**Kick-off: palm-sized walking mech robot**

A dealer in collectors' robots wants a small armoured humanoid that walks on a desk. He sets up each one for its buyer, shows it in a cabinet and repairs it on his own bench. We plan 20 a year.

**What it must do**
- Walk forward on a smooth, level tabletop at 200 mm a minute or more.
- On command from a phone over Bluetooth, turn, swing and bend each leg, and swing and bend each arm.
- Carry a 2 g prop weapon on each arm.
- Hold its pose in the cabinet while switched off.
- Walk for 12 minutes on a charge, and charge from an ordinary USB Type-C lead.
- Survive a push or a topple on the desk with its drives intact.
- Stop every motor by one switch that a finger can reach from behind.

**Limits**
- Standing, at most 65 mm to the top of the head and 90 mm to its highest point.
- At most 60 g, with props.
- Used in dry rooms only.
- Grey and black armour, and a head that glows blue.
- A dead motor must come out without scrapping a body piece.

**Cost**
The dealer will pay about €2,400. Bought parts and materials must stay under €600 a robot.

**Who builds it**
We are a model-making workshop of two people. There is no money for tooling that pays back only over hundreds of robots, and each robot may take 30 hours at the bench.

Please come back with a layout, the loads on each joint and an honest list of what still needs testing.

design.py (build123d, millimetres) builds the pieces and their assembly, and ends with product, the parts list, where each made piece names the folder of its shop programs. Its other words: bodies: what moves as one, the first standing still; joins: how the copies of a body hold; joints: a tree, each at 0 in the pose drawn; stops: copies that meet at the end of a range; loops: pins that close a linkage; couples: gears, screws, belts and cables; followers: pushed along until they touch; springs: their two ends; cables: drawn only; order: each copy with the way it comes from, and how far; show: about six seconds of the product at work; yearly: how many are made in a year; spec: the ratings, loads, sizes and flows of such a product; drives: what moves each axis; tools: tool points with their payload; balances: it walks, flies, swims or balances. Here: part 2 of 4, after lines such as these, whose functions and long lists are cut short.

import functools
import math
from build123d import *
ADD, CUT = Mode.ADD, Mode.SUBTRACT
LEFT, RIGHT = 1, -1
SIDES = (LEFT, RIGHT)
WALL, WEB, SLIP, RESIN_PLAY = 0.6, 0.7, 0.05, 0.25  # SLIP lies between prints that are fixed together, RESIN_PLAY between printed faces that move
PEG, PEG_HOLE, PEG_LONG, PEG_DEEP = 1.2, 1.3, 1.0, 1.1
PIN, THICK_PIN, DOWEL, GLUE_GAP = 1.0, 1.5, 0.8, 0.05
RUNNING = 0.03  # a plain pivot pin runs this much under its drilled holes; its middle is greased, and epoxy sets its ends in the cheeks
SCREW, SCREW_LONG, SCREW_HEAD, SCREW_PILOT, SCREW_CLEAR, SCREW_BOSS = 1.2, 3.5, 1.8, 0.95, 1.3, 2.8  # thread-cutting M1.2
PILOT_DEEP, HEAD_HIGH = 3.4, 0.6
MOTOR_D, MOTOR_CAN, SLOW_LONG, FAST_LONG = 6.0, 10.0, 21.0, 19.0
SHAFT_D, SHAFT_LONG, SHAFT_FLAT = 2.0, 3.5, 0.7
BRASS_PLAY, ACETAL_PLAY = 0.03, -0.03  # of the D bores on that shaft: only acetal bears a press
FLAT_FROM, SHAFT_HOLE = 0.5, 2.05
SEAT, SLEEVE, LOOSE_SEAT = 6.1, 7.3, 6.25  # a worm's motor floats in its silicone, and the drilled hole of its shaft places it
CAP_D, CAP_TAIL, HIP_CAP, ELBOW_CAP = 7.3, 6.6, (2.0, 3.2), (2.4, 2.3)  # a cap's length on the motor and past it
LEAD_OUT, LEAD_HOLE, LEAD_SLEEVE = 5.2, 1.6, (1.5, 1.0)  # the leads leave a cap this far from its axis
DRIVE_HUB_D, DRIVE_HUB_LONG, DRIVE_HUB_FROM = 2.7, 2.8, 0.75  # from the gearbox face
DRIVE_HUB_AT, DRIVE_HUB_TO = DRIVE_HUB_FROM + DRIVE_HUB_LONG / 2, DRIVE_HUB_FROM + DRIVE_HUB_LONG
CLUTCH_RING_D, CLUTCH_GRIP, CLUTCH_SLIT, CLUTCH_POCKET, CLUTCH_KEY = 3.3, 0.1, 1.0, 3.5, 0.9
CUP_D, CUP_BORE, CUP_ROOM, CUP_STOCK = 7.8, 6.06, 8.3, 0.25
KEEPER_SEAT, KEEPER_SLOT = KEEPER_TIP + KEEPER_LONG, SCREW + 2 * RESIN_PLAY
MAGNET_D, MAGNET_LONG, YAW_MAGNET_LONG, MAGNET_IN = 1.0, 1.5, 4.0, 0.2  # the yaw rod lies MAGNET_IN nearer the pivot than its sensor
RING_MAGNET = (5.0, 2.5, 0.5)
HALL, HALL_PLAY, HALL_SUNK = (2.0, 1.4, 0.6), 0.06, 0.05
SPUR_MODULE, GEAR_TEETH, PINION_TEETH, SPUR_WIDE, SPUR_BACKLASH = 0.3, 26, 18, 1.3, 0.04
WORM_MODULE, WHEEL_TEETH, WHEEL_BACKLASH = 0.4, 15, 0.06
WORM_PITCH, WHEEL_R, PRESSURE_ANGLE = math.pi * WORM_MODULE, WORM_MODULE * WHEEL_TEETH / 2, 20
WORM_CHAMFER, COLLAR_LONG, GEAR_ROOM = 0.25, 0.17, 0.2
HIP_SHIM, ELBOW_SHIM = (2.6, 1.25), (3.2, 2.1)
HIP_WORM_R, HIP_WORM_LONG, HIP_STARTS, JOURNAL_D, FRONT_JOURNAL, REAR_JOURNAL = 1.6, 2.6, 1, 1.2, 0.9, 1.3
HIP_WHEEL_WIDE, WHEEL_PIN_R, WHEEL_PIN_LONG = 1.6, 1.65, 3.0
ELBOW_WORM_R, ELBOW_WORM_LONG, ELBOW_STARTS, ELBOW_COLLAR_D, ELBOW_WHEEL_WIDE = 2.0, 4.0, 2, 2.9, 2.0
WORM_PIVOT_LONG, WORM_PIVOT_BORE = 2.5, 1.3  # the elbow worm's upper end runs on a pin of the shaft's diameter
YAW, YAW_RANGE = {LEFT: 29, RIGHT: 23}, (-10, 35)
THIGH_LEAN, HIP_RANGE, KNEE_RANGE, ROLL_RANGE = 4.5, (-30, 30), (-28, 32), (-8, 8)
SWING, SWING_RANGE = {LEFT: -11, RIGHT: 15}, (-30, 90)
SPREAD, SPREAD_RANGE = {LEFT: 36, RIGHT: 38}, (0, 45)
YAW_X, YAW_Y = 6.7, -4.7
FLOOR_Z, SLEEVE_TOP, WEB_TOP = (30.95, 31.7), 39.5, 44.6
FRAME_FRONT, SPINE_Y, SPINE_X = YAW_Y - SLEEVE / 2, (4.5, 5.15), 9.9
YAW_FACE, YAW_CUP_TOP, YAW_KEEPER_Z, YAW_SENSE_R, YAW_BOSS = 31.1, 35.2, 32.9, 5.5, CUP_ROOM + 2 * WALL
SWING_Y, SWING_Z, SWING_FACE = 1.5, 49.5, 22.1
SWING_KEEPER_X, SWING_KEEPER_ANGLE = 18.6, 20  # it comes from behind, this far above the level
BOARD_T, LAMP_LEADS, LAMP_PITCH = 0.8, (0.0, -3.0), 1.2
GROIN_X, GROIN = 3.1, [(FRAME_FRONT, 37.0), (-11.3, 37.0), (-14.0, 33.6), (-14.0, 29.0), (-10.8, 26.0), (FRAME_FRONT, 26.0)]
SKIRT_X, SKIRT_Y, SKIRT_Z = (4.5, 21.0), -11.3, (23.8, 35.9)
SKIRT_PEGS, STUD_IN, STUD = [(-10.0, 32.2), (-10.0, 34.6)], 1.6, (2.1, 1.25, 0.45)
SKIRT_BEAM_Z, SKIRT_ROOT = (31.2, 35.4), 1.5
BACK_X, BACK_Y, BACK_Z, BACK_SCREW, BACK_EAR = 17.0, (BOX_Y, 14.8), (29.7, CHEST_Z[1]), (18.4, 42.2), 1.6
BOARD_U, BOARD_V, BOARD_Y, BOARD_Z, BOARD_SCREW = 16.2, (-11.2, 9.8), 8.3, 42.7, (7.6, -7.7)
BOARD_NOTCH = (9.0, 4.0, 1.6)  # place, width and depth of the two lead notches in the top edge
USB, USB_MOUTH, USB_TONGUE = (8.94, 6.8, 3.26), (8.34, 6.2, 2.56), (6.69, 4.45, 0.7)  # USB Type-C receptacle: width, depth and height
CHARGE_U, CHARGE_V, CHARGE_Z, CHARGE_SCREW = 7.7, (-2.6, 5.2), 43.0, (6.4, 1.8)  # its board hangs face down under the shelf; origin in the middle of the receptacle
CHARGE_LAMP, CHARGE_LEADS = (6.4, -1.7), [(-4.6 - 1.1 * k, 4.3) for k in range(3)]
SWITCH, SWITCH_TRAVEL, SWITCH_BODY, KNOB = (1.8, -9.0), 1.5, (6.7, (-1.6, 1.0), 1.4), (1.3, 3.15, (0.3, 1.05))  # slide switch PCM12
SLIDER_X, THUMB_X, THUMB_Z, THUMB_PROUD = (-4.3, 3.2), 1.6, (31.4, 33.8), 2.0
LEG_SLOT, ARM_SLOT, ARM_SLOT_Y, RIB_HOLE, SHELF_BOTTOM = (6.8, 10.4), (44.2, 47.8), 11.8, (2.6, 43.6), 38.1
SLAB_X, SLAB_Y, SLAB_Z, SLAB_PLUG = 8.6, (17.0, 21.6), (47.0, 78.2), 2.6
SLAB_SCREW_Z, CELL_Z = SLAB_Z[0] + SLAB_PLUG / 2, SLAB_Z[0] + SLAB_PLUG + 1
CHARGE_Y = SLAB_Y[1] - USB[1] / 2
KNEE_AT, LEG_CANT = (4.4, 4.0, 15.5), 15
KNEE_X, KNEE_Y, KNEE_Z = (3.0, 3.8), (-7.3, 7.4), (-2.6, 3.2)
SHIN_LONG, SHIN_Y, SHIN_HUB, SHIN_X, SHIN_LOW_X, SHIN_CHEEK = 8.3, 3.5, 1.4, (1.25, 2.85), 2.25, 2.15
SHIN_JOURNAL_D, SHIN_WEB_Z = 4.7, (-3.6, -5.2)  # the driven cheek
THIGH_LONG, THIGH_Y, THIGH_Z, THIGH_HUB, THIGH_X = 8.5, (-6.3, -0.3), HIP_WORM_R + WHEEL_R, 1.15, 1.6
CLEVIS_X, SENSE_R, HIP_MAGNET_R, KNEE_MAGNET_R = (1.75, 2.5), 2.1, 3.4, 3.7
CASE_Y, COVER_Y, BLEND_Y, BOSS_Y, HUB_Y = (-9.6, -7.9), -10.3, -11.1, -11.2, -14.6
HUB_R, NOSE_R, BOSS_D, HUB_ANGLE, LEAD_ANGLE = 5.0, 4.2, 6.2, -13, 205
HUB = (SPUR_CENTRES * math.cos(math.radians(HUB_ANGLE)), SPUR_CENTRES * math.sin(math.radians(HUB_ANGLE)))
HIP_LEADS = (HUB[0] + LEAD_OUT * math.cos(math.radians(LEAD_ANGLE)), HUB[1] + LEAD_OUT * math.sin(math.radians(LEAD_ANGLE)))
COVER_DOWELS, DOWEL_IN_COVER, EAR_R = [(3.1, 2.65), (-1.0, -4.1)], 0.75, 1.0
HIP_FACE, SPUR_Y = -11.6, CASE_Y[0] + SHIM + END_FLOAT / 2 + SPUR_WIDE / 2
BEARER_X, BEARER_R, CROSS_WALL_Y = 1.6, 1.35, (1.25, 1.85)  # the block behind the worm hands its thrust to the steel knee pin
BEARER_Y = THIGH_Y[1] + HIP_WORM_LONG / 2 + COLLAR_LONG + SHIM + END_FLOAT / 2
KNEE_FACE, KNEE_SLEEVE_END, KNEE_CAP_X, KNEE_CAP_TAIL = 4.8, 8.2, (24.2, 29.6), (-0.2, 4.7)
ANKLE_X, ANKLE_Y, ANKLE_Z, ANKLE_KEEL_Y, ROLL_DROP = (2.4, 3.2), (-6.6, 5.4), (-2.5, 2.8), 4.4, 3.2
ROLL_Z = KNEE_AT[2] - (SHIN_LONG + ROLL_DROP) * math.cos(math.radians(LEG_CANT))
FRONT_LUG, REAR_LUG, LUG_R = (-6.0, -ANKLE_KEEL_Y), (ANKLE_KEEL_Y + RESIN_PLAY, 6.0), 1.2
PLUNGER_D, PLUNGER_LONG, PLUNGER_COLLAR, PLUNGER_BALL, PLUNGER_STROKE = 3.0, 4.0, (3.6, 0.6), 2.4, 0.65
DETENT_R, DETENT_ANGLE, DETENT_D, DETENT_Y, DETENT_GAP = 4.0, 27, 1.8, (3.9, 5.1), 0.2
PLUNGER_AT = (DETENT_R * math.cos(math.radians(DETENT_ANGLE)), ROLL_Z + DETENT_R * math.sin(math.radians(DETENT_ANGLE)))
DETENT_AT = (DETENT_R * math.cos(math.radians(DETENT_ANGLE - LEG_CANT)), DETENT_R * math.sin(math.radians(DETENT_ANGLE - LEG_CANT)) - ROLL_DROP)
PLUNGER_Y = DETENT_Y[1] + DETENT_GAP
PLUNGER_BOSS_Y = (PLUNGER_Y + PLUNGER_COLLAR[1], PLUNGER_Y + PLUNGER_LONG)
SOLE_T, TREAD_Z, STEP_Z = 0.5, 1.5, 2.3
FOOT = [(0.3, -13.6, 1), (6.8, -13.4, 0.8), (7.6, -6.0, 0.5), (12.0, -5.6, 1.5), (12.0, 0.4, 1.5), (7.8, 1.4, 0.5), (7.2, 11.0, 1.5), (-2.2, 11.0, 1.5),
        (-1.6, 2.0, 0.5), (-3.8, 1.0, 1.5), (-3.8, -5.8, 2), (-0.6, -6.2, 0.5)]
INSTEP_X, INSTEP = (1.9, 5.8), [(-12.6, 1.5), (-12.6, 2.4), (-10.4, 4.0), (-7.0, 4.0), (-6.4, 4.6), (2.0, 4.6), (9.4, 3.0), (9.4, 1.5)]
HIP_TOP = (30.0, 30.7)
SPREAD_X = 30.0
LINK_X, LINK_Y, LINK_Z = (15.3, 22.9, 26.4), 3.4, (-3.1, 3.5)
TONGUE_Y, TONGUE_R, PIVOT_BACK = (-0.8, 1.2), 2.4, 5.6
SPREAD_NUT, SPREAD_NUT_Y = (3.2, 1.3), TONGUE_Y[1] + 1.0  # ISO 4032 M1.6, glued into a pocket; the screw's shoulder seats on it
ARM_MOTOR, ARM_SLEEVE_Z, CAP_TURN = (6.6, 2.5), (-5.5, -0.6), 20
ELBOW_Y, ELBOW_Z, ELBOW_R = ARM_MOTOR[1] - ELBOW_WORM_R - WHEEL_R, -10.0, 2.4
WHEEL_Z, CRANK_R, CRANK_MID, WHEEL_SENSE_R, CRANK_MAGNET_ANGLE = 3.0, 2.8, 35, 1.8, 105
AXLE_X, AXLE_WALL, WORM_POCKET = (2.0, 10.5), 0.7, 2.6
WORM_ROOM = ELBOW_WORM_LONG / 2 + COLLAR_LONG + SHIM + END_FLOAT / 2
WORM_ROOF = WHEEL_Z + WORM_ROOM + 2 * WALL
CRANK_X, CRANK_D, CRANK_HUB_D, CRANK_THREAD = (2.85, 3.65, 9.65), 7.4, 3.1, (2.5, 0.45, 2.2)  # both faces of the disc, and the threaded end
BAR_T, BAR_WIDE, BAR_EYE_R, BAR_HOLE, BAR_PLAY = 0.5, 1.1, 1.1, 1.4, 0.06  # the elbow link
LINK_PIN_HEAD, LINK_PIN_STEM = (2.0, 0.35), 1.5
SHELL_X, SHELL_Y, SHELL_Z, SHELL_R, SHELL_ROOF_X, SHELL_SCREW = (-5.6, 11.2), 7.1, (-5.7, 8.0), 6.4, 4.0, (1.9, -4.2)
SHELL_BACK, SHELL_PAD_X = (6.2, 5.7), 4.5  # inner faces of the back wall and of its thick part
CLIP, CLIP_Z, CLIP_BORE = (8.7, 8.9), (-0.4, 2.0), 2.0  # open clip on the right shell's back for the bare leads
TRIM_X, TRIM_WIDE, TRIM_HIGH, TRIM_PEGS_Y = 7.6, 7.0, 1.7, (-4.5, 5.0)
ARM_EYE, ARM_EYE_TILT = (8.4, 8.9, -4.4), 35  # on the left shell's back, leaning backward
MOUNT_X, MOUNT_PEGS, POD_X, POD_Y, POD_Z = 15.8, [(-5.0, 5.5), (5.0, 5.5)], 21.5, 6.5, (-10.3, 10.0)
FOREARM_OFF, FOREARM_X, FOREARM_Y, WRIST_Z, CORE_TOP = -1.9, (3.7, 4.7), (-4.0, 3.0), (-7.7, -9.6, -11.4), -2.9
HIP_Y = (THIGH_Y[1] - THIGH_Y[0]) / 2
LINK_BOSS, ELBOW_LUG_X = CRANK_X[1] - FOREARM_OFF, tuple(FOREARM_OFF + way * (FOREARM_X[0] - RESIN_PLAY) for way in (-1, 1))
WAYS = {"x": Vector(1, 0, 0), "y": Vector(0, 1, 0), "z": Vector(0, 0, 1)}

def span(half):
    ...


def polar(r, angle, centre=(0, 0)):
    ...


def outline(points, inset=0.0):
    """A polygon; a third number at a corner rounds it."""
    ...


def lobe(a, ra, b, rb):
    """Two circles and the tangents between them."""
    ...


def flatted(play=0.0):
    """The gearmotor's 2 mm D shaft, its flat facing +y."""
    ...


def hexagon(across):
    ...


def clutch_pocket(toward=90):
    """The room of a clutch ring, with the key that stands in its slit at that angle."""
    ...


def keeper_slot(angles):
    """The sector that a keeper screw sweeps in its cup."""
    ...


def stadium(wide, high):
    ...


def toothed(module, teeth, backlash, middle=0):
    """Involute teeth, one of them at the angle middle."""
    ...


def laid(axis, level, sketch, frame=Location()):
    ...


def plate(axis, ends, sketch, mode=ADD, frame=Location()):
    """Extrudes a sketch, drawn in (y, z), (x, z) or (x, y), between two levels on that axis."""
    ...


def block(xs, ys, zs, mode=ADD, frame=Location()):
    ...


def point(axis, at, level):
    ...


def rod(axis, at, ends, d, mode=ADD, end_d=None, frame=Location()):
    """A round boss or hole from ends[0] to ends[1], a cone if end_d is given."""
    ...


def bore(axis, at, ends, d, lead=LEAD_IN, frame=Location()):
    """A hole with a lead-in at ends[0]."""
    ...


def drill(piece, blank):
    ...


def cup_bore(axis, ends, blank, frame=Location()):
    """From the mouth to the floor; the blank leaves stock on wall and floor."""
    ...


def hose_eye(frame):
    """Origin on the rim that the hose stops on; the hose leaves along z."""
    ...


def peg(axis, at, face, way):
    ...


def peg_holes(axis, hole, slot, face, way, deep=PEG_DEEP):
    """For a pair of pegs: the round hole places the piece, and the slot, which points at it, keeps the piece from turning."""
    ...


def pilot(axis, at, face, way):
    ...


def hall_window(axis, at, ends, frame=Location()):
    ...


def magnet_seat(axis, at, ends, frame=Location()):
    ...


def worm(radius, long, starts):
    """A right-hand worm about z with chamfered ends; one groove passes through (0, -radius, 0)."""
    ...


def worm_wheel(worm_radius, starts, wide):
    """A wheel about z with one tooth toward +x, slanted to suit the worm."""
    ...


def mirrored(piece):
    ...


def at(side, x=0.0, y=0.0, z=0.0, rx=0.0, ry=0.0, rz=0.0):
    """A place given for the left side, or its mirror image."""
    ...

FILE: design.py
@functools.cache
def make_skirt_left():
    (x0, x1), (z0, z1) = SKIRT_X, SKIRT_Z
    with BuildPart() as skirt:
        plate("y", (SKIRT_Y, SKIRT_Y + 0.7), outline([(x0, z0, 0.4), (x1, z0, 0.4), (x1, z1, 0.4), (x0, z1, 0.4)]))
        plate("x", (x0 + 0.2, x1), outline([(SKIRT_Y + 0.5, z1 - 0.5), (SKIRT_Y + 0.5, z1 + 0.3), (-8.5, z1 + 0.9), (-8.5, z1 + 0.2), (SKIRT_Y + 1.1, z1 - 0.5)]))  # top flange
        block((10.2, 14.8), (-8.7, -7.6), (z1 + 0.2, z1 + 0.9))  # step on the flange's rear edge
        plate("z", (z0 + 0.6, z1 - 0.2), outline([(x1 - 0.4, SKIRT_Y + 0.2), (x1 + 0.1, SKIRT_Y + 0.2), (x1 + 0.8, SKIRT_Y + 1.4), (x1 + 0.8, -8), (x1 + 0.2, -8), (x1 + 0.2, SKIRT_Y + 1.6)]))  # side return
        for z in (z0 + 1.8, (z0 + z1) / 2 + 0.3, z1 - 1.2):
            block((x1 + 0.3, x1 + 1.2), (SKIRT_Y + 0.9, SKIRT_Y + 2.2), (z - 0.6, z + 0.6))
        long, wide, high = STUD  # each stud points at its corner
        for i, x in ((-1, x0 + STUD_IN), (1, x1 - STUD_IN + 0.2)):
            for j, z in ((-1, z0 + STUD_IN + 0.3), (1, z1 - STUD_IN + 0.2)):
                plate("z", span(wide / 2), outline([(-long / 2, 0), (high - long / 2, -high), (long / 2 - high, -high), (long / 2, 0)]), frame=at(LEFT, x, SKIRT_Y, z, ry=-45 * i * j))
        # the plate thickens toward a beam that is glued to the frame
        plate("x", (x0, x1 - 0.4), outline([(SKIRT_Y + 0.1, z0 + 0.6), (SKIRT_Y + 0.7, z0 + 0.6), (SKIRT_Y + SKIRT_ROOT, SKIRT_BEAM_Z[0]), (SKIRT_Y + 0.1, SKIRT_BEAM_Z[0])]))
        plate("z", SKIRT_BEAM_Z, outline([(GROIN_X, SKIRT_Y + 0.1), (x1 - 0.4, SKIRT_Y + 0.1), (x1 - 0.4, SKIRT_Y + 2), (12, FRAME_FRONT), (GROIN_X, FRAME_FRONT)]))
        rod("z", (YAW_X, YAW_Y), (FLOOR_Z[0] - SLIP, YAW_CUP_TOP + WALL + SLIP), YAW_BOSS + 2 * GLUE_GAP, CUT)
        # bracket to the groin, with its clasp
        plate("x", (GROIN_X, x0 + 0.6), outline([(SKIRT_Y + 0.1, 28.4), (SKIRT_Y + 1.1, 28.4), (SKIRT_Y + SKIRT_ROOT, SKIRT_BEAM_Z[0]), (SKIRT_Y + 0.1, SKIRT_BEAM_Z[0])]))
        plate("z", (28.9, 30.9), outline([(x0 - 0.2, SKIRT_Y + 0.5), (x0 - 0.2, SKIRT_Y - 0.8), (5.1, SKIRT_Y - 0.8), (5.1, SKIRT_Y - 0.4), (5.4, SKIRT_Y - 0.4), (5.4, SKIRT_Y - 1.3),
                                          (7.2, SKIRT_Y - 1.3), (7.6, SKIRT_Y), (7.6, SKIRT_Y + 0.5)]))
        block((7.2, 8.8), (SKIRT_Y - 0.5, SKIRT_Y + 0.1), (29.4, 30.4))  # the clasp's bolt
        block((x0 + 0.6, x0 + 3), (SKIRT_Y + 0.1, SKIRT_Y + 0.7), (z0 - 0.7, z0 + 0.2))  # tab under the inner corner
        for place in SKIRT_PEGS:
            peg("x", place, GROIN_X, -1)
    return skirt.part


def make_skirt_right():
    return mirrored(make_skirt_left())


def make_back_cover():
    (y0, y1), (z0, z1) = BACK_Y, BACK_Z
    shelf = SLAB_Z[0]
    with BuildPart() as cover:
        block(span(BACK_X), BACK_Y, BACK_Z)
        chamfer(cover.faces().sort_by(Axis.Y)[-1].edges(), 1.0)
        offset(amount=-WALL, openings=cover.faces().sort_by(Axis.Y)[0], kind=Kind.INTERSECTION)
        # shelf and plug that carry the back slab, with ducts that pass the cell's plug; the hollow shelf houses the charge board
        block(span(SLAB_X), (y1, SLAB_Y[1]), (SHELF_BOTTOM, shelf))
        chamfer(cover.faces().sort_by(Axis.Y)[-1].edges().sort_by(Axis.Z)[:3], 0.3)
        block(span(SLAB_X - WALL), (y1 - WALL, SLAB_Y[1] - WALL), (SHELF_BOTTOM + WALL, shelf - WALL), CUT)
        block(span(SLAB_X - 0.8), (SLAB_Y[0] + WALL + 0.1, SLAB_Y[1] - WALL - 0.1), (shelf, shelf + SLAB_PLUG))
        for x in (0.7 - SLAB_X, 0, SLAB_X - 0.7):
            block((x - 0.7, x + 0.7), (y1, SLAB_Y[0] - SLIP), (shelf, z1 - 1))  # ribs that back the slab in a fall
        for side in SIDES:
            ear, screw = (side * BACK_SCREW[0], BACK_SCREW[1]), (side * CHARGE_SCREW[0], CHARGE_Y - CHARGE_SCREW[1])
            plate("x", (side * (SLAB_X - 0.8), side * SLAB_X), outline([(y1, z0 + 1), (SLAB_Y[0], SHELF_BOTTOM), (y1, SHELF_BOTTOM)]))
            block((side * 1.3, side * (SLAB_X - 1.4)), (SLAB_Y[0] + 1.3, SLAB_Y[1] - 1.3), (shelf - WALL, shelf + SLAB_PLUG), CUT)
            rod("z", screw, (CHARGE_Z, shelf - WALL), SCREW_BOSS)
            block((screw[0], side * (SLAB_X - WALL)), (screw[1] - 0.8, screw[1] + 0.8), (CHARGE_Z, shelf - WALL))
            pilot("z", screw, CHARGE_Z, 1)
            rod("z", screw, (SHELF_BOTTOM, SHELF_BOTTOM + WALL), SCREW_HEAD + 0.4, CUT)  # screw and driver pass
            rod("y", ear, (y0, y0 + BACK_EAR), 2 * BACK_EAR)
            block((side * (BACK_X - 0.3), ear[0]), (y0, y0 + BACK_EAR), (ear[1] - BACK_EAR, ear[1] + BACK_EAR))
            rod("y", ear, (y0, y0 + WEB), SCREW_CLEAR, CUT)
            rod("y", ear, (y0 + WEB, y0 + BACK_EAR), SCREW_HEAD + 0.2, CUT)
            # slots for the leg's and the arm's leads
            plate("z", (z0, z0 + WALL), outline([(side * LEG_SLOT[0], y0), (side * LEG_SLOT[0], y1 - 1.1, 1), (side * LEG_SLOT[1], y1 - 1.1, 1), (side * LEG_SLOT[1], y0)]), CUT)
            for x in (LEG_SLOT[0] - 0.45, LEG_SLOT[1] + 0.45):  # round lips on which the leads bend
                rod("y", (side * x, z0 + WALL / 2), (BOARD_Y + BOARD_T + 0.5, y1 - 1.1), 2 * WALL)
            slot, wide = sum(ARM_SLOT) / 2, ARM_SLOT[1] - ARM_SLOT[0]
            block((side * BACK_X, side * (BACK_X - WALL)), (y0, ARM_SLOT_Y), ARM_SLOT, CUT)
            rod("x", (ARM_SLOT_Y, slot), (side * BACK_X, side * (BACK_X - WALL)), wide, CUT)
            for k in range(4):
                block((side * 10.5, side * 14.5), (y1 - WALL, y1), (44 + 1.6 * k, 44.7 + 1.6 * k), CUT)  # vents
        pilot("y", (0, SLAB_SCREW_Z), SLAB_Y[1] - WALL - 0.1, -1)
        reach = THUMB_X + SWITCH_TRAVEL / 2 + 0.8  # the switch ends the travel, whatever the slider's play
        block((-SWITCH[0] - reach, -SWITCH[0] + reach), (y1 - WALL, y1), (THUMB_Z[0] - RESIN_PLAY, THUMB_Z[1] + RESIN_PLAY), CUT)  # slot of the switch slider
        rear = (SLAB_Y[1] - WALL, SLAB_Y[1])
        plate("y", rear, stadium(USB[0] + RESIN_PLAY, USB[2] + RESIN_PLAY), CUT, Pos(0, 0, CHARGE_Z - BOARD_T - USB[2] / 2))  # window of the USB Type-C receptacle
        rod("y", (CHARGE_LAMP[0], CHARGE_Z - BOARD_T - 0.5), rear, 1.0, CUT)  # the charging lamp shows here
    return cover.part


def make_switch_slider():
    """Runs between the board and the cover's back wall; its fork reaches under the board to the switch's knob."""
    floor, edge, face, wall = BACK_Z[0] + WALL + RESIN_PLAY, BOARD_Z + BOARD_V[0], BOARD_Y + BOARD_T + RESIN_PLAY, BACK_Y[1] - WALL - RESIN_PLAY
    tip, jaw, end = BOARD_Y - KNOB[2][1] - 0.3, (KNOB[0] + RESIN_PLAY) / 2, BACK_Y[1] + THUMB_PROUD
    with BuildPart() as slider:
        plate("x", SLIDER_X, outline([(face, floor), (wall - 0.7, floor), (wall, floor + 0.7), (wall, THUMB_Z[1] + 0.6), (wall - 0.8, THUMB_Z[1] + 0.6), (wall - 0.8, edge + 0.7), (face, edge + 0.7)]))
        block((SLIDER_X[0], -2.8), (face, wall), (floor, floor + 0.35), CUT)  # it passes over the lip of the lead slot
        block(span(2.2), (face + 0.9, wall - 1.4), (floor + WEB, edge + 0.7), CUT)
        block(span(jaw + 1.2), (tip, face), (floor, edge - RESIN_PLAY))
        plate("z", (floor, edge), outline([(-jaw - 0.3, tip), (-jaw, tip + 0.3), (-jaw, BOARD_Y), (jaw, BOARD_Y), (jaw, tip + 0.3), (jaw + 0.3, tip)]), CUT)
        plate("z", THUMB_Z, outline([(-THUMB_X, wall), (-THUMB_X, end, 0.4), (THUMB_X, end, 0.4), (THUMB_X, wall)]))
        for x in (-0.5, 0.5):
            rod("z", (x, end), THUMB_Z, 0.4, CUT)  # grip
    return slider.part


def charge_board_outline():
    w, (rear, front) = CHARGE_U, CHARGE_V
    return outline([(-w, rear, 0.5), (w, rear, 0.5), (w, front, 0.5), (-w, front, 0.5)])


def make_charge_board():
    with BuildPart() as board:
        plate("z", (0, BOARD_T), charge_board_outline())
        for side in SIDES:
            rod("z", (side * CHARGE_SCREW[0], CHARGE_SCREW[1]), (0, BOARD_T), SCREW_CLEAR, CUT)
    return board.part


def main_board_outline():
    w, (low, h), (u, wide, deep) = BOARD_U, BOARD_V, BOARD_NOTCH
    notch = lambda c: [(c + wide / 2, h), (c + wide / 2, h - deep, 0.6), (c - wide / 2, h - deep, 0.6), (c - wide / 2, h)]
    return outline([(-w, low, 1), (w, low, 1), (w, h, 1), *notch(u), *notch(-u), (-w, h, 1)])


def make_main_board():
    with BuildPart() as board:
        plate("z", (0, BOARD_T), main_board_outline())
        for side in SIDES:
            rod("z", (side * BOARD_SCREW[0], BOARD_SCREW[1]), (0, BOARD_T), SCREW_CLEAR, CUT)
    return board.part


def make_back_slab():
    with BuildPart() as slab:
        block(span(SLAB_X), SLAB_Y, SLAB_Z)
        chamfer(slab.edges().filter_by(Axis.Z) + slab.edges().group_by(Axis.Z)[-1], 0.25)
        block(span(SLAB_X - 0.7), (SLAB_Y[0] + WALL, SLAB_Y[1] - WALL), (SLAB_Z[0], SLAB_Z[1] - WALL), CUT)
        rod("y", (0, SLAB_SCREW_Z), (SLAB_Y[1] - WALL - 0.1, SLAB_Y[1] - WALL), 2.4)
        rod("y", (0, SLAB_SCREW_Z), (SLAB_Y[1] - 1, SLAB_Y[1]), SCREW_CLEAR, CUT)
    return slab.part


# ================================================================ Leg
KNEE_IN_HIP = at(LEFT, *KNEE_AT, ry=-LEG_CANT)
HIP_PIVOTS = (sum(THIGH_Y) / 2 - THIGH_LONG * math.sin(math.radians(THIGH_LEAN)), THIGH_Z + THIGH_LONG * math.cos(math.radians(THIGH_LEAN)))
UPRIGHT = (KNEE_IN_HIP * Pos(0, *HIP_PIVOTS)).inverse()  # the yaw axis and the floor, seen from between the hip pivots
YAW_MAGNET = (YAW_SENSE_R - MAGNET_IN, HIP_TOP[1] - MAGNET_D / 2)
THIGH_MAGNET_Z = THIGH_LONG - HIP_MAGNET_R


def make_drive_hub():
    with BuildPart() as hub:
        rod("z", (0, 0), span(DRIVE_HUB_LONG / 2), DRIVE_HUB_D)
        chamfer(hub.edges().group_by(Axis.Z)[-1], 0.1)
        plate("z", span(DRIVE_HUB_LONG / 2), flatted(BRASS_PLAY), CUT)
    return hub.part


def make_clutch_ring():
    """As it is made, before the hub spreads it; the slit faces +y."""
    ends = span(DRIVE_HUB_LONG / 2)
    with BuildPart() as ring:
        rod("z", (0, 0), ends, CLUTCH_RING_D)
        rod("z", (0, 0), ends, DRIVE_HUB_D - CLUTCH_GRIP, CUT)
        block(span(CLUTCH_SLIT / 2), (0, CLUTCH_RING_D), ends, CUT)
    return ring.part

@functools.cache
def make_hip_block_left(blank=False):
    tip, (y, z) = YAW_FACE - DRIVE_HUB_TO, YAW_MAGNET
    with BuildPart() as hip:
        end, low = HIP_Y + THIGH_HUB + 0.1, -SENSE_R - 1.4
        for way in (-1, 1):
            plate("x", (way * CLEVIS_X[0], way * CLEVIS_X[1]), outline([(-end, -THIGH_HUB, 1.1), (end, -THIGH_HUB, 1.1), (end, 3.6), (-end, 3.6)]))
        plate("x", CLEVIS_X, outline([(-HIP_Y - 1.7, low, 0.6), (-HIP_Y + 1.7, low, 0.6), (-HIP_Y + 1.7, 0), (-end, 0.8), (-HIP_Y - 1.7, 0)]))  # tab for the sensor
        block(span(8), span(8), (HIP_TOP[0] + 0.3, 35), CUT, UPRIGHT)
        plate("z", HIP_TOP, outline([(-2.3, -4.6, 0.6), (3.4, -4.6, 0.6), (3.4, 4.6), (2.7, y + 1.2, 0.8), (-2.7, y + 1.2, 0.8), (-2.7, -1.5)]), frame=UPRIGHT)
        block(span(2.1), (y, y + 1.2), (z - 1.1, HIP_TOP[0]), frame=UPRIGHT)  # ledge under the magnet
        block(span(CLUTCH_POCKET / 2 + WALL), span(1.1), (tip, HIP_TOP[0]), frame=UPRIGHT)  # jaws of the clutch ring
        block((SHAFT_D / 2 + 0.1, CLUTCH_POCKET / 2 + WALL), span(1.1), (tip - WALL, tip), frame=UPRIGHT)  # it stops on this ledge and on the inner cheek
        rod("z", (0, 0), (tip, tip - RESIN_PLAY), SHAFT_D + 0.2, CUT, frame=UPRIGHT)
        rod("z", (0, 0), (HIP_TOP[0], YAW_CUP_TOP), CUP_D, frame=UPRIGHT)
        cup_bore("z", (YAW_CUP_TOP, YAW_FACE - RESIN_PLAY), blank, UPRIGHT)
        plate("z", span(KEEPER_SLOT / 2), keeper_slot([-end for end in YAW_RANGE]), CUT, UPRIGHT * Pos(0, 0, YAW_KEEPER_Z))
        plate("z", (tip, YAW_FACE), clutch_pocket(0), CUT, UPRIGHT)
        magnet_seat("x", YAW_MAGNET, span(YAW_MAGNET_LONG / 2 + SLIP), UPRIGHT)
        block(span(YAW_MAGNET_LONG / 2 + SLIP), (y - 0.55, y + 0.55), (z + 0.1, HIP_TOP[1]), CUT, UPRIGHT)
        hall_window("x", (-HIP_Y, -SENSE_R), CLEVIS_X)
        drill("hip_block", blank)
    return hip.part


def make_hip_block_right(blank=False):
    return mirrored(make_hip_block_left(blank))


def make_hip_wheel():
    with BuildPart() as wheel:
        worm_wheel(HIP_WORM_R, HIP_STARTS, HIP_WHEEL_WIDE)
        for x in (0, -WHEEL_PIN_R):
            rod("z", (x, 0), span(HIP_WHEEL_WIDE / 2), PIN, CUT)
    return wheel.part


def make_thigh(blank=False):
    """A fork over the hip wheel, which drives it through a cross pin."""
    with BuildPart() as thigh:
        plate("x", span(THIGH_X), lobe((0, WHEEL_PIN_R), 1.6, (0, THIGH_LONG - 2.5), 0.85))
        plate("x", span(THIGH_X), lobe((0, 0), THIGH_HUB + 0.1, (0, WHEEL_PIN_R), 1.55))
        rod("x", (0, THIGH_LONG), span(THIGH_X), 2 * THIGH_HUB)
        block(span(THIGH_X), span(0.8), (WHEEL_PIN_R, THIGH_LONG))
        rod("x", (0, 0), span((HIP_WHEEL_WIDE + GLUE_GAP) / 2), 2 * (WHEEL_R + WORM_MODULE + 0.1), CUT)
        drill("thigh", blank)
    return thigh.part


def make_thigh_stay(blank=False):
    with BuildPart() as stay:
        for z in (0, THIGH_MAGNET_Z, THIGH_LONG):
            rod("x", (0, z), span(THIGH_X), 2 * THIGH_HUB)
        block(span(THIGH_X), span(0.8), (0, THIGH_LONG))
        magnet_seat("x", (0, THIGH_MAGNET_Z), (THIGH_X, THIGH_X - MAGNET_LONG))
        drill("thigh_stay", blank)
    return stay.part


def gear_case(ends):
    plate("y", ends, lobe((0, 0), KNEE_X[1], HUB, HUB_R))
    rod("y", HIP_LEADS, ends, LEAD_HOLE + 2 * WALL)


def gear_case_ear(ends):
    x, z = COVER_DOWELS[1]
    plate("y", ends, lobe((x / 2, z / 2), EAR_R + 0.3, (x, z), EAR_R))


def lead_notch():
    """The hip motor's leads are laid into it from below."""
    x, z = HIP_LEADS
    return lobe((x, z - 0.15), 0.45, (x - 0.5, z - 1.6), 0.45)


@functools.cache
def make_knee_block_left(blank=False):
    (y0, y1), (z0, z1) = KNEE_Y, KNEE_Z
    with BuildPart() as knee:
        plate("x", (-KNEE_X[1], -KNEE_X[0]), outline([(y0, z0), (y1, z0, 0.6), (y1, 0.2), (y1 + 1.8, 0.6, 0.8), (y1 + 1.8, z1, 1.2), (y0, z1)]))
        plate("x", KNEE_X, outline([(y0, z0), (1, z0), (1.8, z0 - 0.9), (5.2, z0 - 0.9), (y1, -1.2), (y1, z1), (y0, z1)]))
        block(span(KNEE_X[0]), (y1 - WALL, y1), (-1.2, z1))
        for way in (-1, 1):
            block((way * CLEVIS_X[0], way * KNEE_X[0]), (y0, CROSS_WALL_Y[1]), (z1 - 0.9, z1))
            block((way * (HIP_WHEEL_WIDE / 2 + 0.2), way * KNEE_X[0]), CROSS_WALL_Y, (-BEARER_R, z1))
            for y in THIGH_Y:
                plate("x", (way * CLEVIS_X[0], way * CLEVIS_X[1]), outline([(y - THIGH_HUB, z1), (y + THIGH_HUB + 0.5, z1), (y + THIGH_HUB, THIGH_Z + THIGH_HUB, 1.1), (y - THIGH_HUB, THIGH_Z + THIGH_HUB, 1.1)]))
        # rear bearing of the worm shaft, round the knee pin
        block(span(BEARER_X), (BEARER_Y, SHIN_Y), span(BEARER_R))
        rod("x", (SHIN_Y, 0), span(BEARER_X), 2 * BEARER_R)
        rod("y", (0, 0), (CROSS_WALL_Y[0], BEARER_Y), HIP_SHIM[0] + 2 * GEAR_ROOM, CUT)
        # case of the spur gears
        gear_case((CASE_Y[0], y0))
        gear_case_ear((CASE_Y[0], y0 - 0.3))
        rod("y", (0, 0), CASE_Y, SPUR_MODULE * (PINION_TEETH + 2) + 2 * GEAR_ROOM, CUT)
        rod("y", HUB, CASE_Y, SPUR_MODULE * (GEAR_TEETH + 2) + 2 * GEAR_ROOM, CUT)
        rod("y", (0, 0), (CASE_Y[1], y0), 2 * (HIP_WORM_R + WORM_MODULE + GEAR_ROOM), CUT)
        rod("x", (THIGH_Y[0], THIGH_Z), span(CLEVIS_X[0]), 2 * (THIGH_HUB + RESIN_PLAY), CUT)
        rod("z", (HUB[0], sum(CASE_Y) / 2), (HUB[1] - HUB_R, HUB[1]), 0.7, CUT)  # a needle greases the gears from below
        plate("y", (CASE_Y[0], y0), lead_notch(), CUT)
        block((HIP_LEADS[0], HIP_LEADS[0] + 1.2), (y0 - 0.5, y0), (-6, HIP_LEADS[1] + 0.5), CUT)
        # seat of the knee motor
        rod("x", (-SHIN_Y, 0), (KNEE_X[0], KNEE_SLEEVE_END), SLEEVE)
        block((KNEE_X[1], KNEE_SLEEVE_END), (y0, y0 + 0.6), span(1.5))
        bore("x", (-SHIN_Y, 0), (KNEE_SLEEVE_END, KNEE_FACE), SEAT)
        rod("x", (-SHIN_Y, 0), (KNEE_FACE, KNEE_X[0]), SHAFT_D + 2 * RESIN_PLAY, CUT)
        # bearing of the shin's journal, open below, which backs the motor's shaft in a fall
        journal = (CLEVIS_X[0], KNEE_FACE - DRIVE_HUB_FROM + RESIN_PLAY)
        rod("x", (-SHIN_Y, 0), journal, SHIN_JOURNAL_D + RESIN_PLAY, CUT)
        block(journal, span((SHIN_JOURNAL_D + RESIN_PLAY) / 2), (-SLEEVE, 0), CUT, Pos(0, -SHIN_Y))
        hall_window("x", (SHIN_Y, -SENSE_R), KNEE_X)
        drill("knee_block", blank)
    return knee.part


def make_knee_block_right(blank=False):
    return mirrored(make_knee_block_left(blank))


@functools.cache
def make_gear_cover_left(blank=False):
    with BuildPart() as cover:
        gear_case((COVER_Y, CASE_Y[0]))
        rod("y", (0, 0), (COVER_Y, BOSS_Y + 0.2), BOSS_D)
        rod("y", (0, 0), (BOSS_Y + 0.2, BOSS_Y), BOSS_D, end_d=BOSS_D - 0.4)
        with BuildSketch(Plane(point("y", HUB, 0))) as nose:
            Polygon((0, COVER_Y), (HUB_R - 0.1, COVER_Y), (NOSE_R, COVER_Y - 1.2), (NOSE_R, HUB_Y), (0, HUB_Y), align=None)
            for y, r in ((COVER_Y - 1.2, 2), (HUB_Y, 0.5)):
                fillet(nose.vertices().sort_by_distance((NOSE_R, y, 0))[0], r)
        revolve(axis=Axis(point("y", HUB, 0), WAYS["y"]))
        with BuildPart():  # web that blends the boss into the nose
            plate("y", (BLEND_Y, COVER_Y), lobe((0, 0), KNEE_X[1], HUB, HUB_R))
            plate("z", (0, HUB_R), outline([(0, COVER_Y), (2.2, BLEND_Y, 2), (4.2, BLEND_Y, 2), (HUB[0], COVER_Y)]), Mode.INTERSECT)
        gear_case_ear((BOSS_Y, CASE_Y[0]))
        bore("y", HUB, (HUB_Y, HIP_FACE), LOOSE_SEAT, lead=0.1)
        rod("y", HIP_LEADS, (HUB_Y, COVER_Y), LEAD_HOLE, CUT)
        plate("y", (COVER_Y, CASE_Y[0]), lead_notch(), CUT)
        drill("gear_cover", blank)
    return cover.part


def make_gear_cover_right(blank=False):
    return mirrored(make_gear_cover_left(blank))


SPUR_SEAT = tuple(SPUR_Y - THIGH_Y[1] + way * SPUR_WIDE / 2 for way in (-1, 1))  # along the worm shaft, from the worm's middle
THRUST_FACES = (SPUR_SEAT[0], HIP_WORM_LONG / 2 + COLLAR_LONG)  # on the shims at the gear cover and at the rear bearer


def make_worm_shaft():
    journal = JOURNAL_D - RUNNING
    with BuildPart() as shaft:
        worm(HIP_WORM_R, HIP_WORM_LONG, HIP_STARTS)
        rod("z", (0, 0), THRUST_FACES, SHAFT_D)
        block(span(SHAFT_D), (SHAFT_FLAT, SHAFT_D), (THRUST_FACES[0], SPUR_SEAT[1]), CUT)
        rod("z", (0, 0), (THRUST_FACES[1], THRUST_FACES[1] + REAR_JOURNAL), journal)
        rod("z", (0, 0), (THRUST_FACES[0], THRUST_FACES[0] - FRONT_JOURNAL + 0.1), journal)
        rod("z", (0, 0), (THRUST_FACES[0] - FRONT_JOURNAL + 0.1, THRUST_FACES[0] - FRONT_JOURNAL), journal, end_d=journal - 0.2)
    return shaft.part


def spur_gear(teeth, play):
    with BuildPart() as gear:
        plate("z", span(SPUR_WIDE / 2), toothed(SPUR_MODULE, teeth, SPUR_BACKLASH))
        plate("z", span(SPUR_WIDE / 2), flatted(play), CUT)
    return gear.part


def make_pinion():
    return spur_gear(PINION_TEETH, BRASS_PLAY)


def make_motor_gear():
    return spur_gear(GEAR_TEETH, ACETAL_PLAY)


def shin_bar():
    """A fork at the knee, which straddles the worm shaft, on a bar to the ankle."""
    half = [(SHIN_X[1], 0), (SHIN_X[1], -3.9), (SHIN_LOW_X, -4.5), (SHIN_LOW_X, -SHIN_LONG)]
    plate("y", span(0.9), outline([*half, *((-x, z) for x, z in reversed(half))]))
    block(span(SHIN_CHEEK), span(1), (-3.2, 0), CUT)
    rod("x", (0, -SHIN_LONG), span(SHIN_LOW_X), 2 * SHIN_HUB)


def make_shin(blank=False):
    outer, (root, tip) = KNEE_FACE - DRIVE_HUB_FROM, SHIN_WEB_Z
    with BuildPart() as shin:
        shin_bar()
        # the driven cheek tapers from the journal into the bar
        with BuildPart():
            plate("x", SHIN_X, lobe((0, 0), SHIN_JOURNAL_D / 2 - 0.1, (0, tip), 1.0))
            block((SHIN_X[0], SHIN_CHEEK), span(SHIN_JOURNAL_D), (root, SHIN_JOURNAL_D), CUT)
        rod("x", (0, 0), (SHIN_CHEEK, outer), SHIN_JOURNAL_D)
        rod("x", (0, 0), (-SHIN_X[0], -SHIN_X[1]), 2 * SHIN_HUB + 0.4)
        plate("x", (SHIN_X[0], outer), clutch_pocket(), CUT)
        drill("shin", blank)
    return shin.part


def make_shin_stay(blank=False):
    with BuildPart() as stay:
        shin_bar()
        for way in (-1, 1):
            rod("x", (0, 0), (way * (BEARER_X + RESIN_PLAY), way * SHIN_X[1]), 2 * SHIN_HUB)
        rod("x", (0, -KNEE_MAGNET_R), (SHIN_X[1] - MAGNET_LONG, SHIN_X[1]), MAGNET_D + 2 * WEB)
        magnet_seat("x", (0, -KNEE_MAGNET_R), (SHIN_X[1], SHIN_X[1] - MAGNET_LONG))
        drill("shin_stay", blank)
    return stay.part


@functools.cache
def make_ankle_block_left(blank=False):
    (y0, y1), (z0, z1) = ANKLE_Y, ANKLE_Z
    with BuildPart() as ankle:
        plate("x", (-ANKLE_X[1], -ANKLE_X[0]), outline([(y0, -0.6), (y0 + 1.6, z0), (y1, z0, 0.5), (y1, z1 - 0.8), (y1 - 0.8, z1), (y0, z1)]))
        plate("x", ANKLE_X, outline([(-5.1, z0, 0.5), (5.1, z0, 0.5), (5.1, SHIN_HUB, 1.2), (-5.1, SHIN_HUB, 1.2)]))
        block(span(ANKLE_X[0]), span(ANKLE_KEEL_Y), (z0, z0 + 0.75))
        rod("y", (0, -ROLL_DROP), span(ANKLE_KEEL_Y), 3.0)
        rod("y", DETENT_AT, DETENT_Y, DETENT_D + 2 * WALL)  # pad of the detent's cone
        drill("ankle_block", blank)
    return ankle.part


def make_ankle_block_right(blank=False):
    return mirrored(make_ankle_block_left(blank))


@functools.cache
def make_foot_left(blank=False):
    with BuildPart() as foot:
        plate("z", (SOLE_T, TREAD_Z), outline(FOOT))
        plate("z", (TREAD_Z, STEP_Z), outline([(1.0, -12.0, 0.5), (6.4, -12.0, 0.5), (6.8, -5.0), (11.2, -4.8, 1), (11.2, -0.2, 1), (7.0, 0.6), (6.4, 9.8, 1), (-1.2, 9.8, 1), (-0.8, 1.2), (-3.2, 0.4, 1), (-3.2, -5.2, 1.4), (0.2, -5.6)]))
        plate("x", INSTEP_X, outline(INSTEP))
        block((INSTEP_X[0] + 1.3, INSTEP_X[1] - 1.3), (-13, -8), (3.4, 5), CUT)  # groove in the toe
        plate("y", (-4.4, -0.6), outline([(7.4, STEP_Z), (10.6, STEP_Z), (10.0, 3.3, 0.6), (7.4, 3.5, 0.6)]))  # outer pod
        # lugs of the roll pivot
        for ends in (FRONT_LUG, REAR_LUG):
            rod("y", (0, ROLL_Z), ends, 2 * LUG_R)
            block(span(LUG_R - 0.1), ends, (TREAD_Z, ROLL_Z))
        # boss of the plunger, and the room in which it is put in
        block(INSTEP_X, (1.6, PLUNGER_Y), (3.9, ROLL_Z + 1), CUT)
        rod("y", PLUNGER_AT, PLUNGER_BOSS_Y, PLUNGER_D + GLUE_GAP + 2 * WALL)
        block((INSTEP_X[0], 2 * PLUNGER_AT[0] - INSTEP_X[0]), PLUNGER_BOSS_Y, (STEP_Z, PLUNGER_AT[1]))
        rod("y", (6.0, ROLL_Z + 0.3), (-5.6, -4.4), 2.0)  # eye on the instep
        rod("y", (6.0, ROLL_Z + 0.3), (-5.6, -5.0), 0.8, CUT)
        # pads that the ankle block meets at the ends of its roll
        plate("y", (-4.2, -0.4), outline([(-3.2, STEP_Z), (-1.7, STEP_Z), (-1.7, 5), (-3.2, 5)]))
        block((INSTEP_X[0], ANKLE_X[1] - 0.2), (-3.0, 1.0), (4, 6))
        for roll, xs in zip(ROLL_RANGE, ((1.5, 5), (-5, -1.2))):
            block(xs, (-4.3, 1.5), (ROLL_DROP + ANKLE_Z[0], 3), CUT, at(LEFT, z=ROLL_Z, ry=-LEG_CANT - roll))
        drill("foot", blank)
    return foot.part


def make_foot_right(blank=False):
    return mirrored(make_foot_left(blank))


def sole_outline():
    return outline(FOOT, 0.2)


def make_sole():
    with BuildPart() as sole:
        plate("z", span(SOLE_T / 2), sole_outline())
    return sole.part


def motor_cap(on, past):
    """Origin on the motor's back; the leads leave through the tail, toward +y."""
    with BuildPart() as cap:
        rod("z", (0, 0), (-past, on), CAP_D)
        block(span(LEAD_HOLE / 2 + WALL), (0, CAP_TAIL), (-past, on))
        plate("y", (0.4 - CAP_D / 2, CAP_TAIL), outline([(-0.65, -past), (0.65, -past), (0.3, -past - 0.4), (-0.3, -past - 0.4)]))  # ridge across the end
        bore("z", (0, 0), (on, 0), SEAT, lead=0.1)
        rod("z", (0, 0), (0, WALL - past), SEAT - 0.6, CUT)
        block(span(LEAD_HOLE / 2), (0, LEAD_OUT), (WALL - past, 0), CUT)
        rod("z", (0, LEAD_OUT), (WALL - past, on), LEAD_HOLE, CUT)
    return cap.part


def make_hip_cap():
    return motor_cap(*HIP_CAP)


def make_elbow_cap():
    return motor_cap(*ELBOW_CAP)


@functools.cache
def make_knee_cap_left():
    axis, back, (x0, x1) = (-SHIN_Y, 0), KNEE_FACE + SLOW_LONG, KNEE_CAP_X
    waist = tuple((a + 2 * b) / 3 for a, b in zip(axis, KNEE_CAP_TAIL))
    with BuildPart() as cap:
        plate("x", KNEE_CAP_X, lobe(axis, CAP_D / 2 + 0.1, KNEE_CAP_TAIL, 1.7))
        chamfer(cap.faces().sort_by(Axis.X)[-1].edges(), 0.3)
        # arm that steadies the motor and carries its leads to the knee block
        plate("x", (19.8, x0), lobe(waist, 2.2, KNEE_CAP_TAIL, 1.4))
        plate("x", (KNEE_X[1] + 0.2, 19.8), lobe(waist, 1.8, KNEE_CAP_TAIL, 1.1))
        rod("x", KNEE_CAP_TAIL, (12, 16.5), 2.7)
        rod("x", axis, (KNEE_SLEEVE_END + 0.1, back), SEAT, CUT)
        rod("x", axis, (KNEE_X[1], KNEE_SLEEVE_END + 0.1), SLEEVE + 0.04, CUT)
        plate("x", (back, x1 - WALL), lobe(axis, 2.6, KNEE_CAP_TAIL, 0.9), CUT)
        plate("x", (KNEE_X[1], back), lobe((KNEE_CAP_TAIL[0], KNEE_CAP_TAIL[1] - 0.3), 0.5, (KNEE_CAP_TAIL[0] + 3, KNEE_CAP_TAIL[1] - 2.4), 0.5), CUT)  # groove for the leads
    return cap.part


def make_knee_cap_right():
    return mirrored(make_knee_cap_left())


# ================================================================ Arm
@functools.cache
def make_shoulder_link_left(blank=False):
    """Origin on the swing axis, in the middle of the chest."""
    x0, x1, x2 = LINK_X
    with BuildPart() as link:
        rod("x", (0, 0), (x0, x1), CUP_D)
        plate("x", (x1, x2), outline([(y, z, 0.8) for y, z in ((-LINK_Y, LINK_Z[0]), (LINK_Y, LINK_Z[0]), (LINK_Y, LINK_Z[1]), (-LINK_Y, LINK_Z[1]))]))
        plate("y", TONGUE_Y, outline([(x2, -TONGUE_R), (SPREAD_X, -TONGUE_R), (SPREAD_X, TONGUE_R), (x2, TONGUE_R)]))
        rod("y", (SPREAD_X, 0), TONGUE_Y, 2 * TONGUE_R)
        cup_bore("x", (x0, SWING_FACE + RESIN_PLAY), blank)
        plate("x", span(KEEPER_SLOT / 2), keeper_slot([SWING_KEEPER_ANGLE + end for end in SWING_RANGE]), CUT, Pos(SWING_KEEPER_X, 0))
        rod("x", (0, 0), (SWING_FACE, SWING_FACE + DRIVE_HUB_FROM), RING_MAGNET[0] + GLUE_GAP, CUT)
        plate("x", (SWING_FACE, SWING_FACE + DRIVE_HUB_TO), clutch_pocket(0), CUT)
        rod("x", (0, 0), (SWING_FACE, SWING_FACE + SHAFT_LONG + RESIN_PLAY), SHAFT_D + 0.2, CUT)
        drill("shoulder_link", blank)
    return link.part


def make_shoulder_link_right(blank=False):
    return mirrored(make_shoulder_link_left(blank))


@functools.cache
def make_upper_arm_left(blank=False):  # inside the shell
    xs, top, (mx, my) = ELBOW_LUG_X, LINK_Z[0], ARM_MOTOR
    front, heel, inside, sensor = ELBOW_Y - ELBOW_R, ELBOW_Z + CORE_TOP, SHELL_Y - WALL, (ELBOW_Y, WHEEL_Z - WHEEL_SENSE_R)
    with BuildPart() as arm:
        # body and elbow lug; the heel stops the forearm when straight, the top face the spread at 0
        plate("x", xs, outline([(front, top), (front, ELBOW_Z), (ELBOW_Y + 0.3, ELBOW_Z), (ELBOW_Y + 0.3, heel), (ELBOW_Y + 2.5, heel), (ELBOW_Y + 2.5, -9), (PIVOT_BACK, -5.5), (PIVOT_BACK, top)]))
        rod("x", (ELBOW_Y, ELBOW_Z), xs, 2 * ELBOW_R)
        block((xs[0] + 0.7, xs[1] - 0.7), (front + 0.7, PIVOT_BACK), (-8.4, top - 0.7), CUT)
        # wall of the spread pivot, with the stop for full spread
        rod("y", (0, 0), (TONGUE_Y[1], PIVOT_BACK), 2 * TONGUE_R + 0.2)
        block(span(TONGUE_R + 0.1), (TONGUE_Y[1], PIVOT_BACK), (top - 0.5, 0))
        tilted = at(LEFT, ry=SPREAD_RANGE[1])
        block((-3.3, -0.1), (TONGUE_Y[1], TONGUE_Y[1] + 2), (0, TONGUE_R + 1.4), frame=tilted)
        block((-3.3, -0.1), (0, TONGUE_Y[1]), (TONGUE_R, TONGUE_R + 1.4), frame=tilted)
        plate("y", (SPREAD_NUT_Y, PIVOT_BACK), hexagon(SPREAD_NUT[0] + 2 * SLIP), CUT)
        # motor sleeve, and above it a pocket whose floor and roof take the worm's thrust
        rod("z", ARM_MOTOR, ARM_SLEEVE_Z, LOOSE_SEAT + 2 * WALL)
        block((xs[1] - 0.5, mx - 2), (my - 2, my + 2), (ARM_SLEEVE_Z[0], top))
        block((mx + 2, SHELL_X[1] - WALL - SLIP), (my - 1, my + 1), ARM_SLEEVE_Z)
        room, roof, rear, outer = WORM_ROOM, WORM_ROOF, my + WORM_POCKET, AXLE_X[1] - AXLE_WALL
        block((mx - WORM_POCKET - WALL, AXLE_X[1]), (my - 1.9, SHELL_BACK[1]), (ARM_SLEEVE_Z[1] - 0.5, roof))
        block((mx - WORM_POCKET, outer), (my - 2, rear), (WHEEL_Z - room, WHEEL_Z + room), CUT)
        block((mx - WORM_POCKET - WALL, mx - WORM_POCKET), (my - 2, my - 0.9), (ARM_SLEEVE_Z[1], roof), CUT)  # the crank's disc passes
        # walls that carry the crank's axle
        plate("x", (outer, AXLE_X[1]), outline([(ELBOW_Y - 1.4, 1), (0, -4), (my, -4), (my, roof), (my - 1.9, roof), (ELBOW_Y - 1.4, WHEEL_Z + 1.4, 1.2)]))
        half, foot = HALL[0] / 2 + WALL + 0.03, top - 1.4
        plate("x", (AXLE_X[0], AXLE_X[0] + AXLE_WALL), outline([(ELBOW_Y - half, foot), (ELBOW_Y - half, WHEEL_Z + 1.3, 1.2), (ELBOW_Y + half, WHEEL_Z + 1.3, 1.2), (ELBOW_Y + half, foot)]))
        block((xs[1] - 0.5, AXLE_X[0] + AXLE_WALL), (ELBOW_Y - half, my), (foot, top + 0.5))
        bore("z", ARM_MOTOR, (ARM_SLEEVE_Z[0], 0), LOOSE_SEAT, lead=0.1)
        block((mx - 2, mx + 2), (SHELL_BACK[0] - SLIP, SHELL_Y), ARM_SLEEVE_Z, CUT)
        hall_window("x", sensor, (AXLE_X[0], AXLE_X[0] + AXLE_WALL))
        rod("z", (xs[1] - 2, ELBOW_Y - 0.3), (top, top - 0.7), 2.6, CUT)  # the sensor passes, on its lead
        # seat of the shell
        rod("y", SHELL_SCREW, (SHELL_BACK[1] - PILOT_DEEP - WALL, SHELL_BACK[1]), SCREW_BOSS - 0.2)
        block((-4.5, 0.5), (0.05 - inside, front), (top - 0.7, top))
        pilot("y", SHELL_SCREW, SHELL_BACK[1], -1)
        drill("upper_arm", blank)
    return arm.part


def make_upper_arm_right(blank=False):
    return mirrored(make_upper_arm_left(blank))


def make_elbow_worm():
    ends = span(ELBOW_WORM_LONG / 2 + COLLAR_LONG)
    with BuildPart() as screw:
        worm(ELBOW_WORM_R, ELBOW_WORM_LONG, ELBOW_STARTS)
        rod("z", (0, 0), ends, ELBOW_COLLAR_D)
        plate("z", ends, flatted(BRASS_PLAY), CUT)
        rod("z", (0, 0), (ends[1], ends[1] - WORM_PIVOT_BORE), SHAFT_HOLE, CUT)
        rod("z", (0, 0), (ends[1] - WORM_PIVOT_BORE, ends[1] - WORM_PIVOT_BORE - 0.18 * SHAFT_HOLE), SHAFT_HOLE, CUT, 0)
    return screw.part


CRANK_WHEEL_X = (ARM_MOTOR[0] - ELBOW_WHEEL_WIDE / 2, ARM_MOTOR[0] + ELBOW_WHEEL_WIDE / 2)
CRANK_HOLES = [((0, CRANK_R), PIN), *((polar(CRANK_R, 90 + way * CRANK_MAGNET_ANGLE), MAGNET_D + GLUE_GAP) for way in (-1, 1))]  # one magnet seat for either arm


def make_crank_wheel():
    """It drives the crank by friction: the nut is set so that it slips at 0.02 N m, or 0.4 N on the muzzle, and locked with varnish."""
    with BuildPart() as wheel:
        worm_wheel(ELBOW_WORM_R, ELBOW_STARTS, ELBOW_WHEEL_WIDE)
        rod("z", (0, 0), span(ELBOW_WHEEL_WIDE / 2), CRANK_THREAD[0] + RUNNING, CUT)
    return wheel.part


def make_crank():
    """Its z is the arm's x."""
    with BuildPart() as crank:
        rod("z", (0, 0), CRANK_X[:2], CRANK_D)
        rod("z", (0, 0), (CRANK_X[1], CRANK_WHEEL_X[0]), CRANK_HUB_D)
        rod("z", (0, 0), (CRANK_WHEEL_X[0], CRANK_X[2]), CRANK_THREAD[0])
        chamfer(crank.edges().group_by(Axis.Z)[-1], 0.25)
        rod("z", (0, 0), CRANK_X[::2], PIN, CUT)
        for place, d in CRANK_HOLES:
            rod("z", place, CRANK_X[:2], d, CUT)
    return crank.part


BAR_LONG = WHEEL_Z - ELBOW_Z


def elbow_link_outline():
    with BuildSketch() as sketch:
        Rectangle(BAR_WIDE, BAR_LONG, align=(Align.CENTER, Align.MIN))
        with Locations((0, 0), (0, BAR_LONG)):
            Circle(BAR_EYE_R)
        fillet(sketch.vertices().filter_by(lambda corner: abs(abs(corner.X) - BAR_WIDE / 2) < 1e-6), 0.5)
    return sketch.sketch


def make_elbow_link():
    with BuildPart() as link:
        plate("z", (0, BAR_T), elbow_link_outline())
        for y in (0, BAR_LONG):
            rod("z", (0, y), (0, BAR_T), BAR_HOLE, CUT)
    return link.part

def make_link_pin():
    """The stem is set in epoxy up to the shoulder; the link runs on the shoulder, under the head."""
    shoulder = BAR_T + BAR_PLAY
    with BuildPart() as pin:
        rod("z", (0, 0), (-LINK_PIN_STEM, 0), PIN - RUNNING)
        chamfer(pin.edges().group_by(Axis.Z)[0], 0.1)
        rod("z", (0, 0), (0, shoulder), BAR_HOLE - RUNNING)
        rod("z", (0, 0), (shoulder, shoulder + LINK_PIN_HEAD[1]), LINK_PIN_HEAD[0])
    return pin.part


def shell_body():
    (x0, x1), (z0, z1) = SHELL_X, SHELL_Z
    plate("y", span(SHELL_Y), outline([(x0, z0, 0.3), (x1, z0), (x1, z1), (x0, z1, SHELL_R)]))
    front, (thin, thick) = WALL - SHELL_Y, SHELL_BACK
    plate("z", (z0, z1 - WALL), outline([(x0, front), (x1 - WALL, front), (x1 - WALL, thin), (SHELL_PAD_X + 0.5, thin), (SHELL_PAD_X, thick), (x0, thick)]), CUT)
    block((x0, SHELL_ROOF_X), (front, thick), (z1 - WALL, z1), CUT)
    block((CRANK_X[1] - RESIN_PLAY, CRANK_X[1] + 1.2), (front - 0.1, front), (z0, WHEEL_Z + 2), CUT)  # the elbow link passes
    rod("y", SHELL_SCREW, (thick, SHELL_Y), SCREW_CLEAR, CUT)
    rod("y", SHELL_SCREW, (thick + WEB, SHELL_Y), SCREW_HEAD + 0.2, CUT)
    peg_holes("z", *((TRIM_X, y) for y in TRIM_PEGS_Y), z1, -1, WALL)


ARM_EYE_AT = at(LEFT, *ARM_EYE, rx=-ARM_EYE_TILT)


def make_shoulder_shell_left():
    x, y, z = ARM_EYE
    with BuildPart() as shell:
        shell_body()
        plate("x", (x - 1.2, x + 1.2), outline([(SHELL_Y, z + 0.8), (y + 0.2, z + 2.8), (SHELL_Y, z + 5)]))  # web of the hose's eye
        hose_eye(ARM_EYE_AT)
        loft([laid("y", -SHELL_Y - h, outline([(x, SHELL_Z[0]), (SHELL_X[1], SHELL_Z[0]), (SHELL_X[1], z), (x, z)])) for h, x, z in ((0, 2.6, 2.8), (0.5, 4.6, 1.0))])
        for x in (7.0, 9.4):
            rod("y", (x, 1.1), (-SHELL_Y - 0.6, -SHELL_Y - 0.3), 1.1, CUT)  # rivet marks
        trim, top = TRIM_X - TRIM_WIDE / 2 - SLIP, SHELL_Z[1]
        plate("y", (SHELL_BACK[1], SHELL_Y), outline([(2.4, top - 0.5), (2.4, top + 1.3, 1.2), (trim, top + 1.3), (trim, top - 0.5)]))  # round lug beside the trim
    return shell.part


def make_shoulder_shell_right():
    (_, x1), (z0, z1) = SHELL_X, SHELL_Z
    with BuildPart() as shell:
        shell_body()
        block(span(CLIP_BORE / 2 + WALL), (SHELL_Y, CLIP[1] + CLIP_BORE / 3), CLIP_Z, frame=Pos(CLIP[0], 0))
        rod("z", CLIP, CLIP_Z, CLIP_BORE, CUT)
        loft([laid("y", -SHELL_Y - h, outline([(x, low), (x1, low), (x1, z1 - 0.15 * h), (x, z1 - 0.15 * h)])) for h, x, low in ((0, 1.4, 2.2), (2.0, 2.2, 3.0))])
        loft([laid("y", -SHELL_Y - h, outline([(x, low), (x1, low), (x1, 3.0), (x, 3.0)])) for h, x, low in ((0, 2.4, z0), (1.1, 4.2, z0))])
        loft([laid("y", -SHELL_Y - h, outline([(x, low), (x1, low), (x1, 3.0), (x, 3.0)])) for h, x, low in ((1.1, 4.2, -1.0), (2.0, 4.8, 2.8))])
        block((3.0, x1 - WALL), (-SHELL_Y - 1.4, WALL - SHELL_Y), (3.6, z1 - 1.0), CUT)
        for x in (6.0, 9.0):
            rod("y", (x, z0 + 0.7), (-SHELL_Y - 1.1, -SHELL_Y - 0.6), 1.3, CUT)
        rod("x", (8.7, -4.6), (SHELL_X[0] - 2.0, SHELL_X[0] + 0.05), 5.8)  # round guard at the inner edge
        plate("z", (z0, -2.2), outline([(SHELL_X[0], SHELL_Y), (SHELL_X[0] + 5.5, SHELL_Y), (SHELL_X[0], SHELL_Y + 3)]))  # its gusset
        peg_holes("x", *MOUNT_PEGS, x1, -1, WALL)
        mirror(about=Plane.YZ, mode=Mode.REPLACE)
    return shell.part


def make_shoulder_trim():
    half = TRIM_WIDE / 2
    with BuildPart() as trim:
        plate("x", span(half), outline([(-SHELL_Y, 0), (-SHELL_Y + 0.9, TRIM_HIGH), (SHELL_Y + 0.4, TRIM_HIGH), (SHELL_Y + 0.4, 0)]))
        block(span(half - WALL), (TRIM_PEGS_Y[0] + 1, TRIM_PEGS_Y[1] - 1), (0, TRIM_HIGH - WALL), CUT)
        for x in (-1.5, 1.5):
            loft([laid("z", TRIM_HIGH + h, outline([(x - w, y0), (x + w, y0), (x + w, y1), (x - w, y1)])) for h, w, y0, y1 in ((0, 0.9, -4.2, 6.0), (1.3, 0.55, -2.6, 5.0))])
            rod("y", (x * 0.8, 0.9), (-SHELL_Y - 0.1, -SHELL_Y + 1.4), 1.3)
        for y in TRIM_PEGS_Y:
            rod("z", (0, y), (0, -WALL), PEG)
    return trim.part
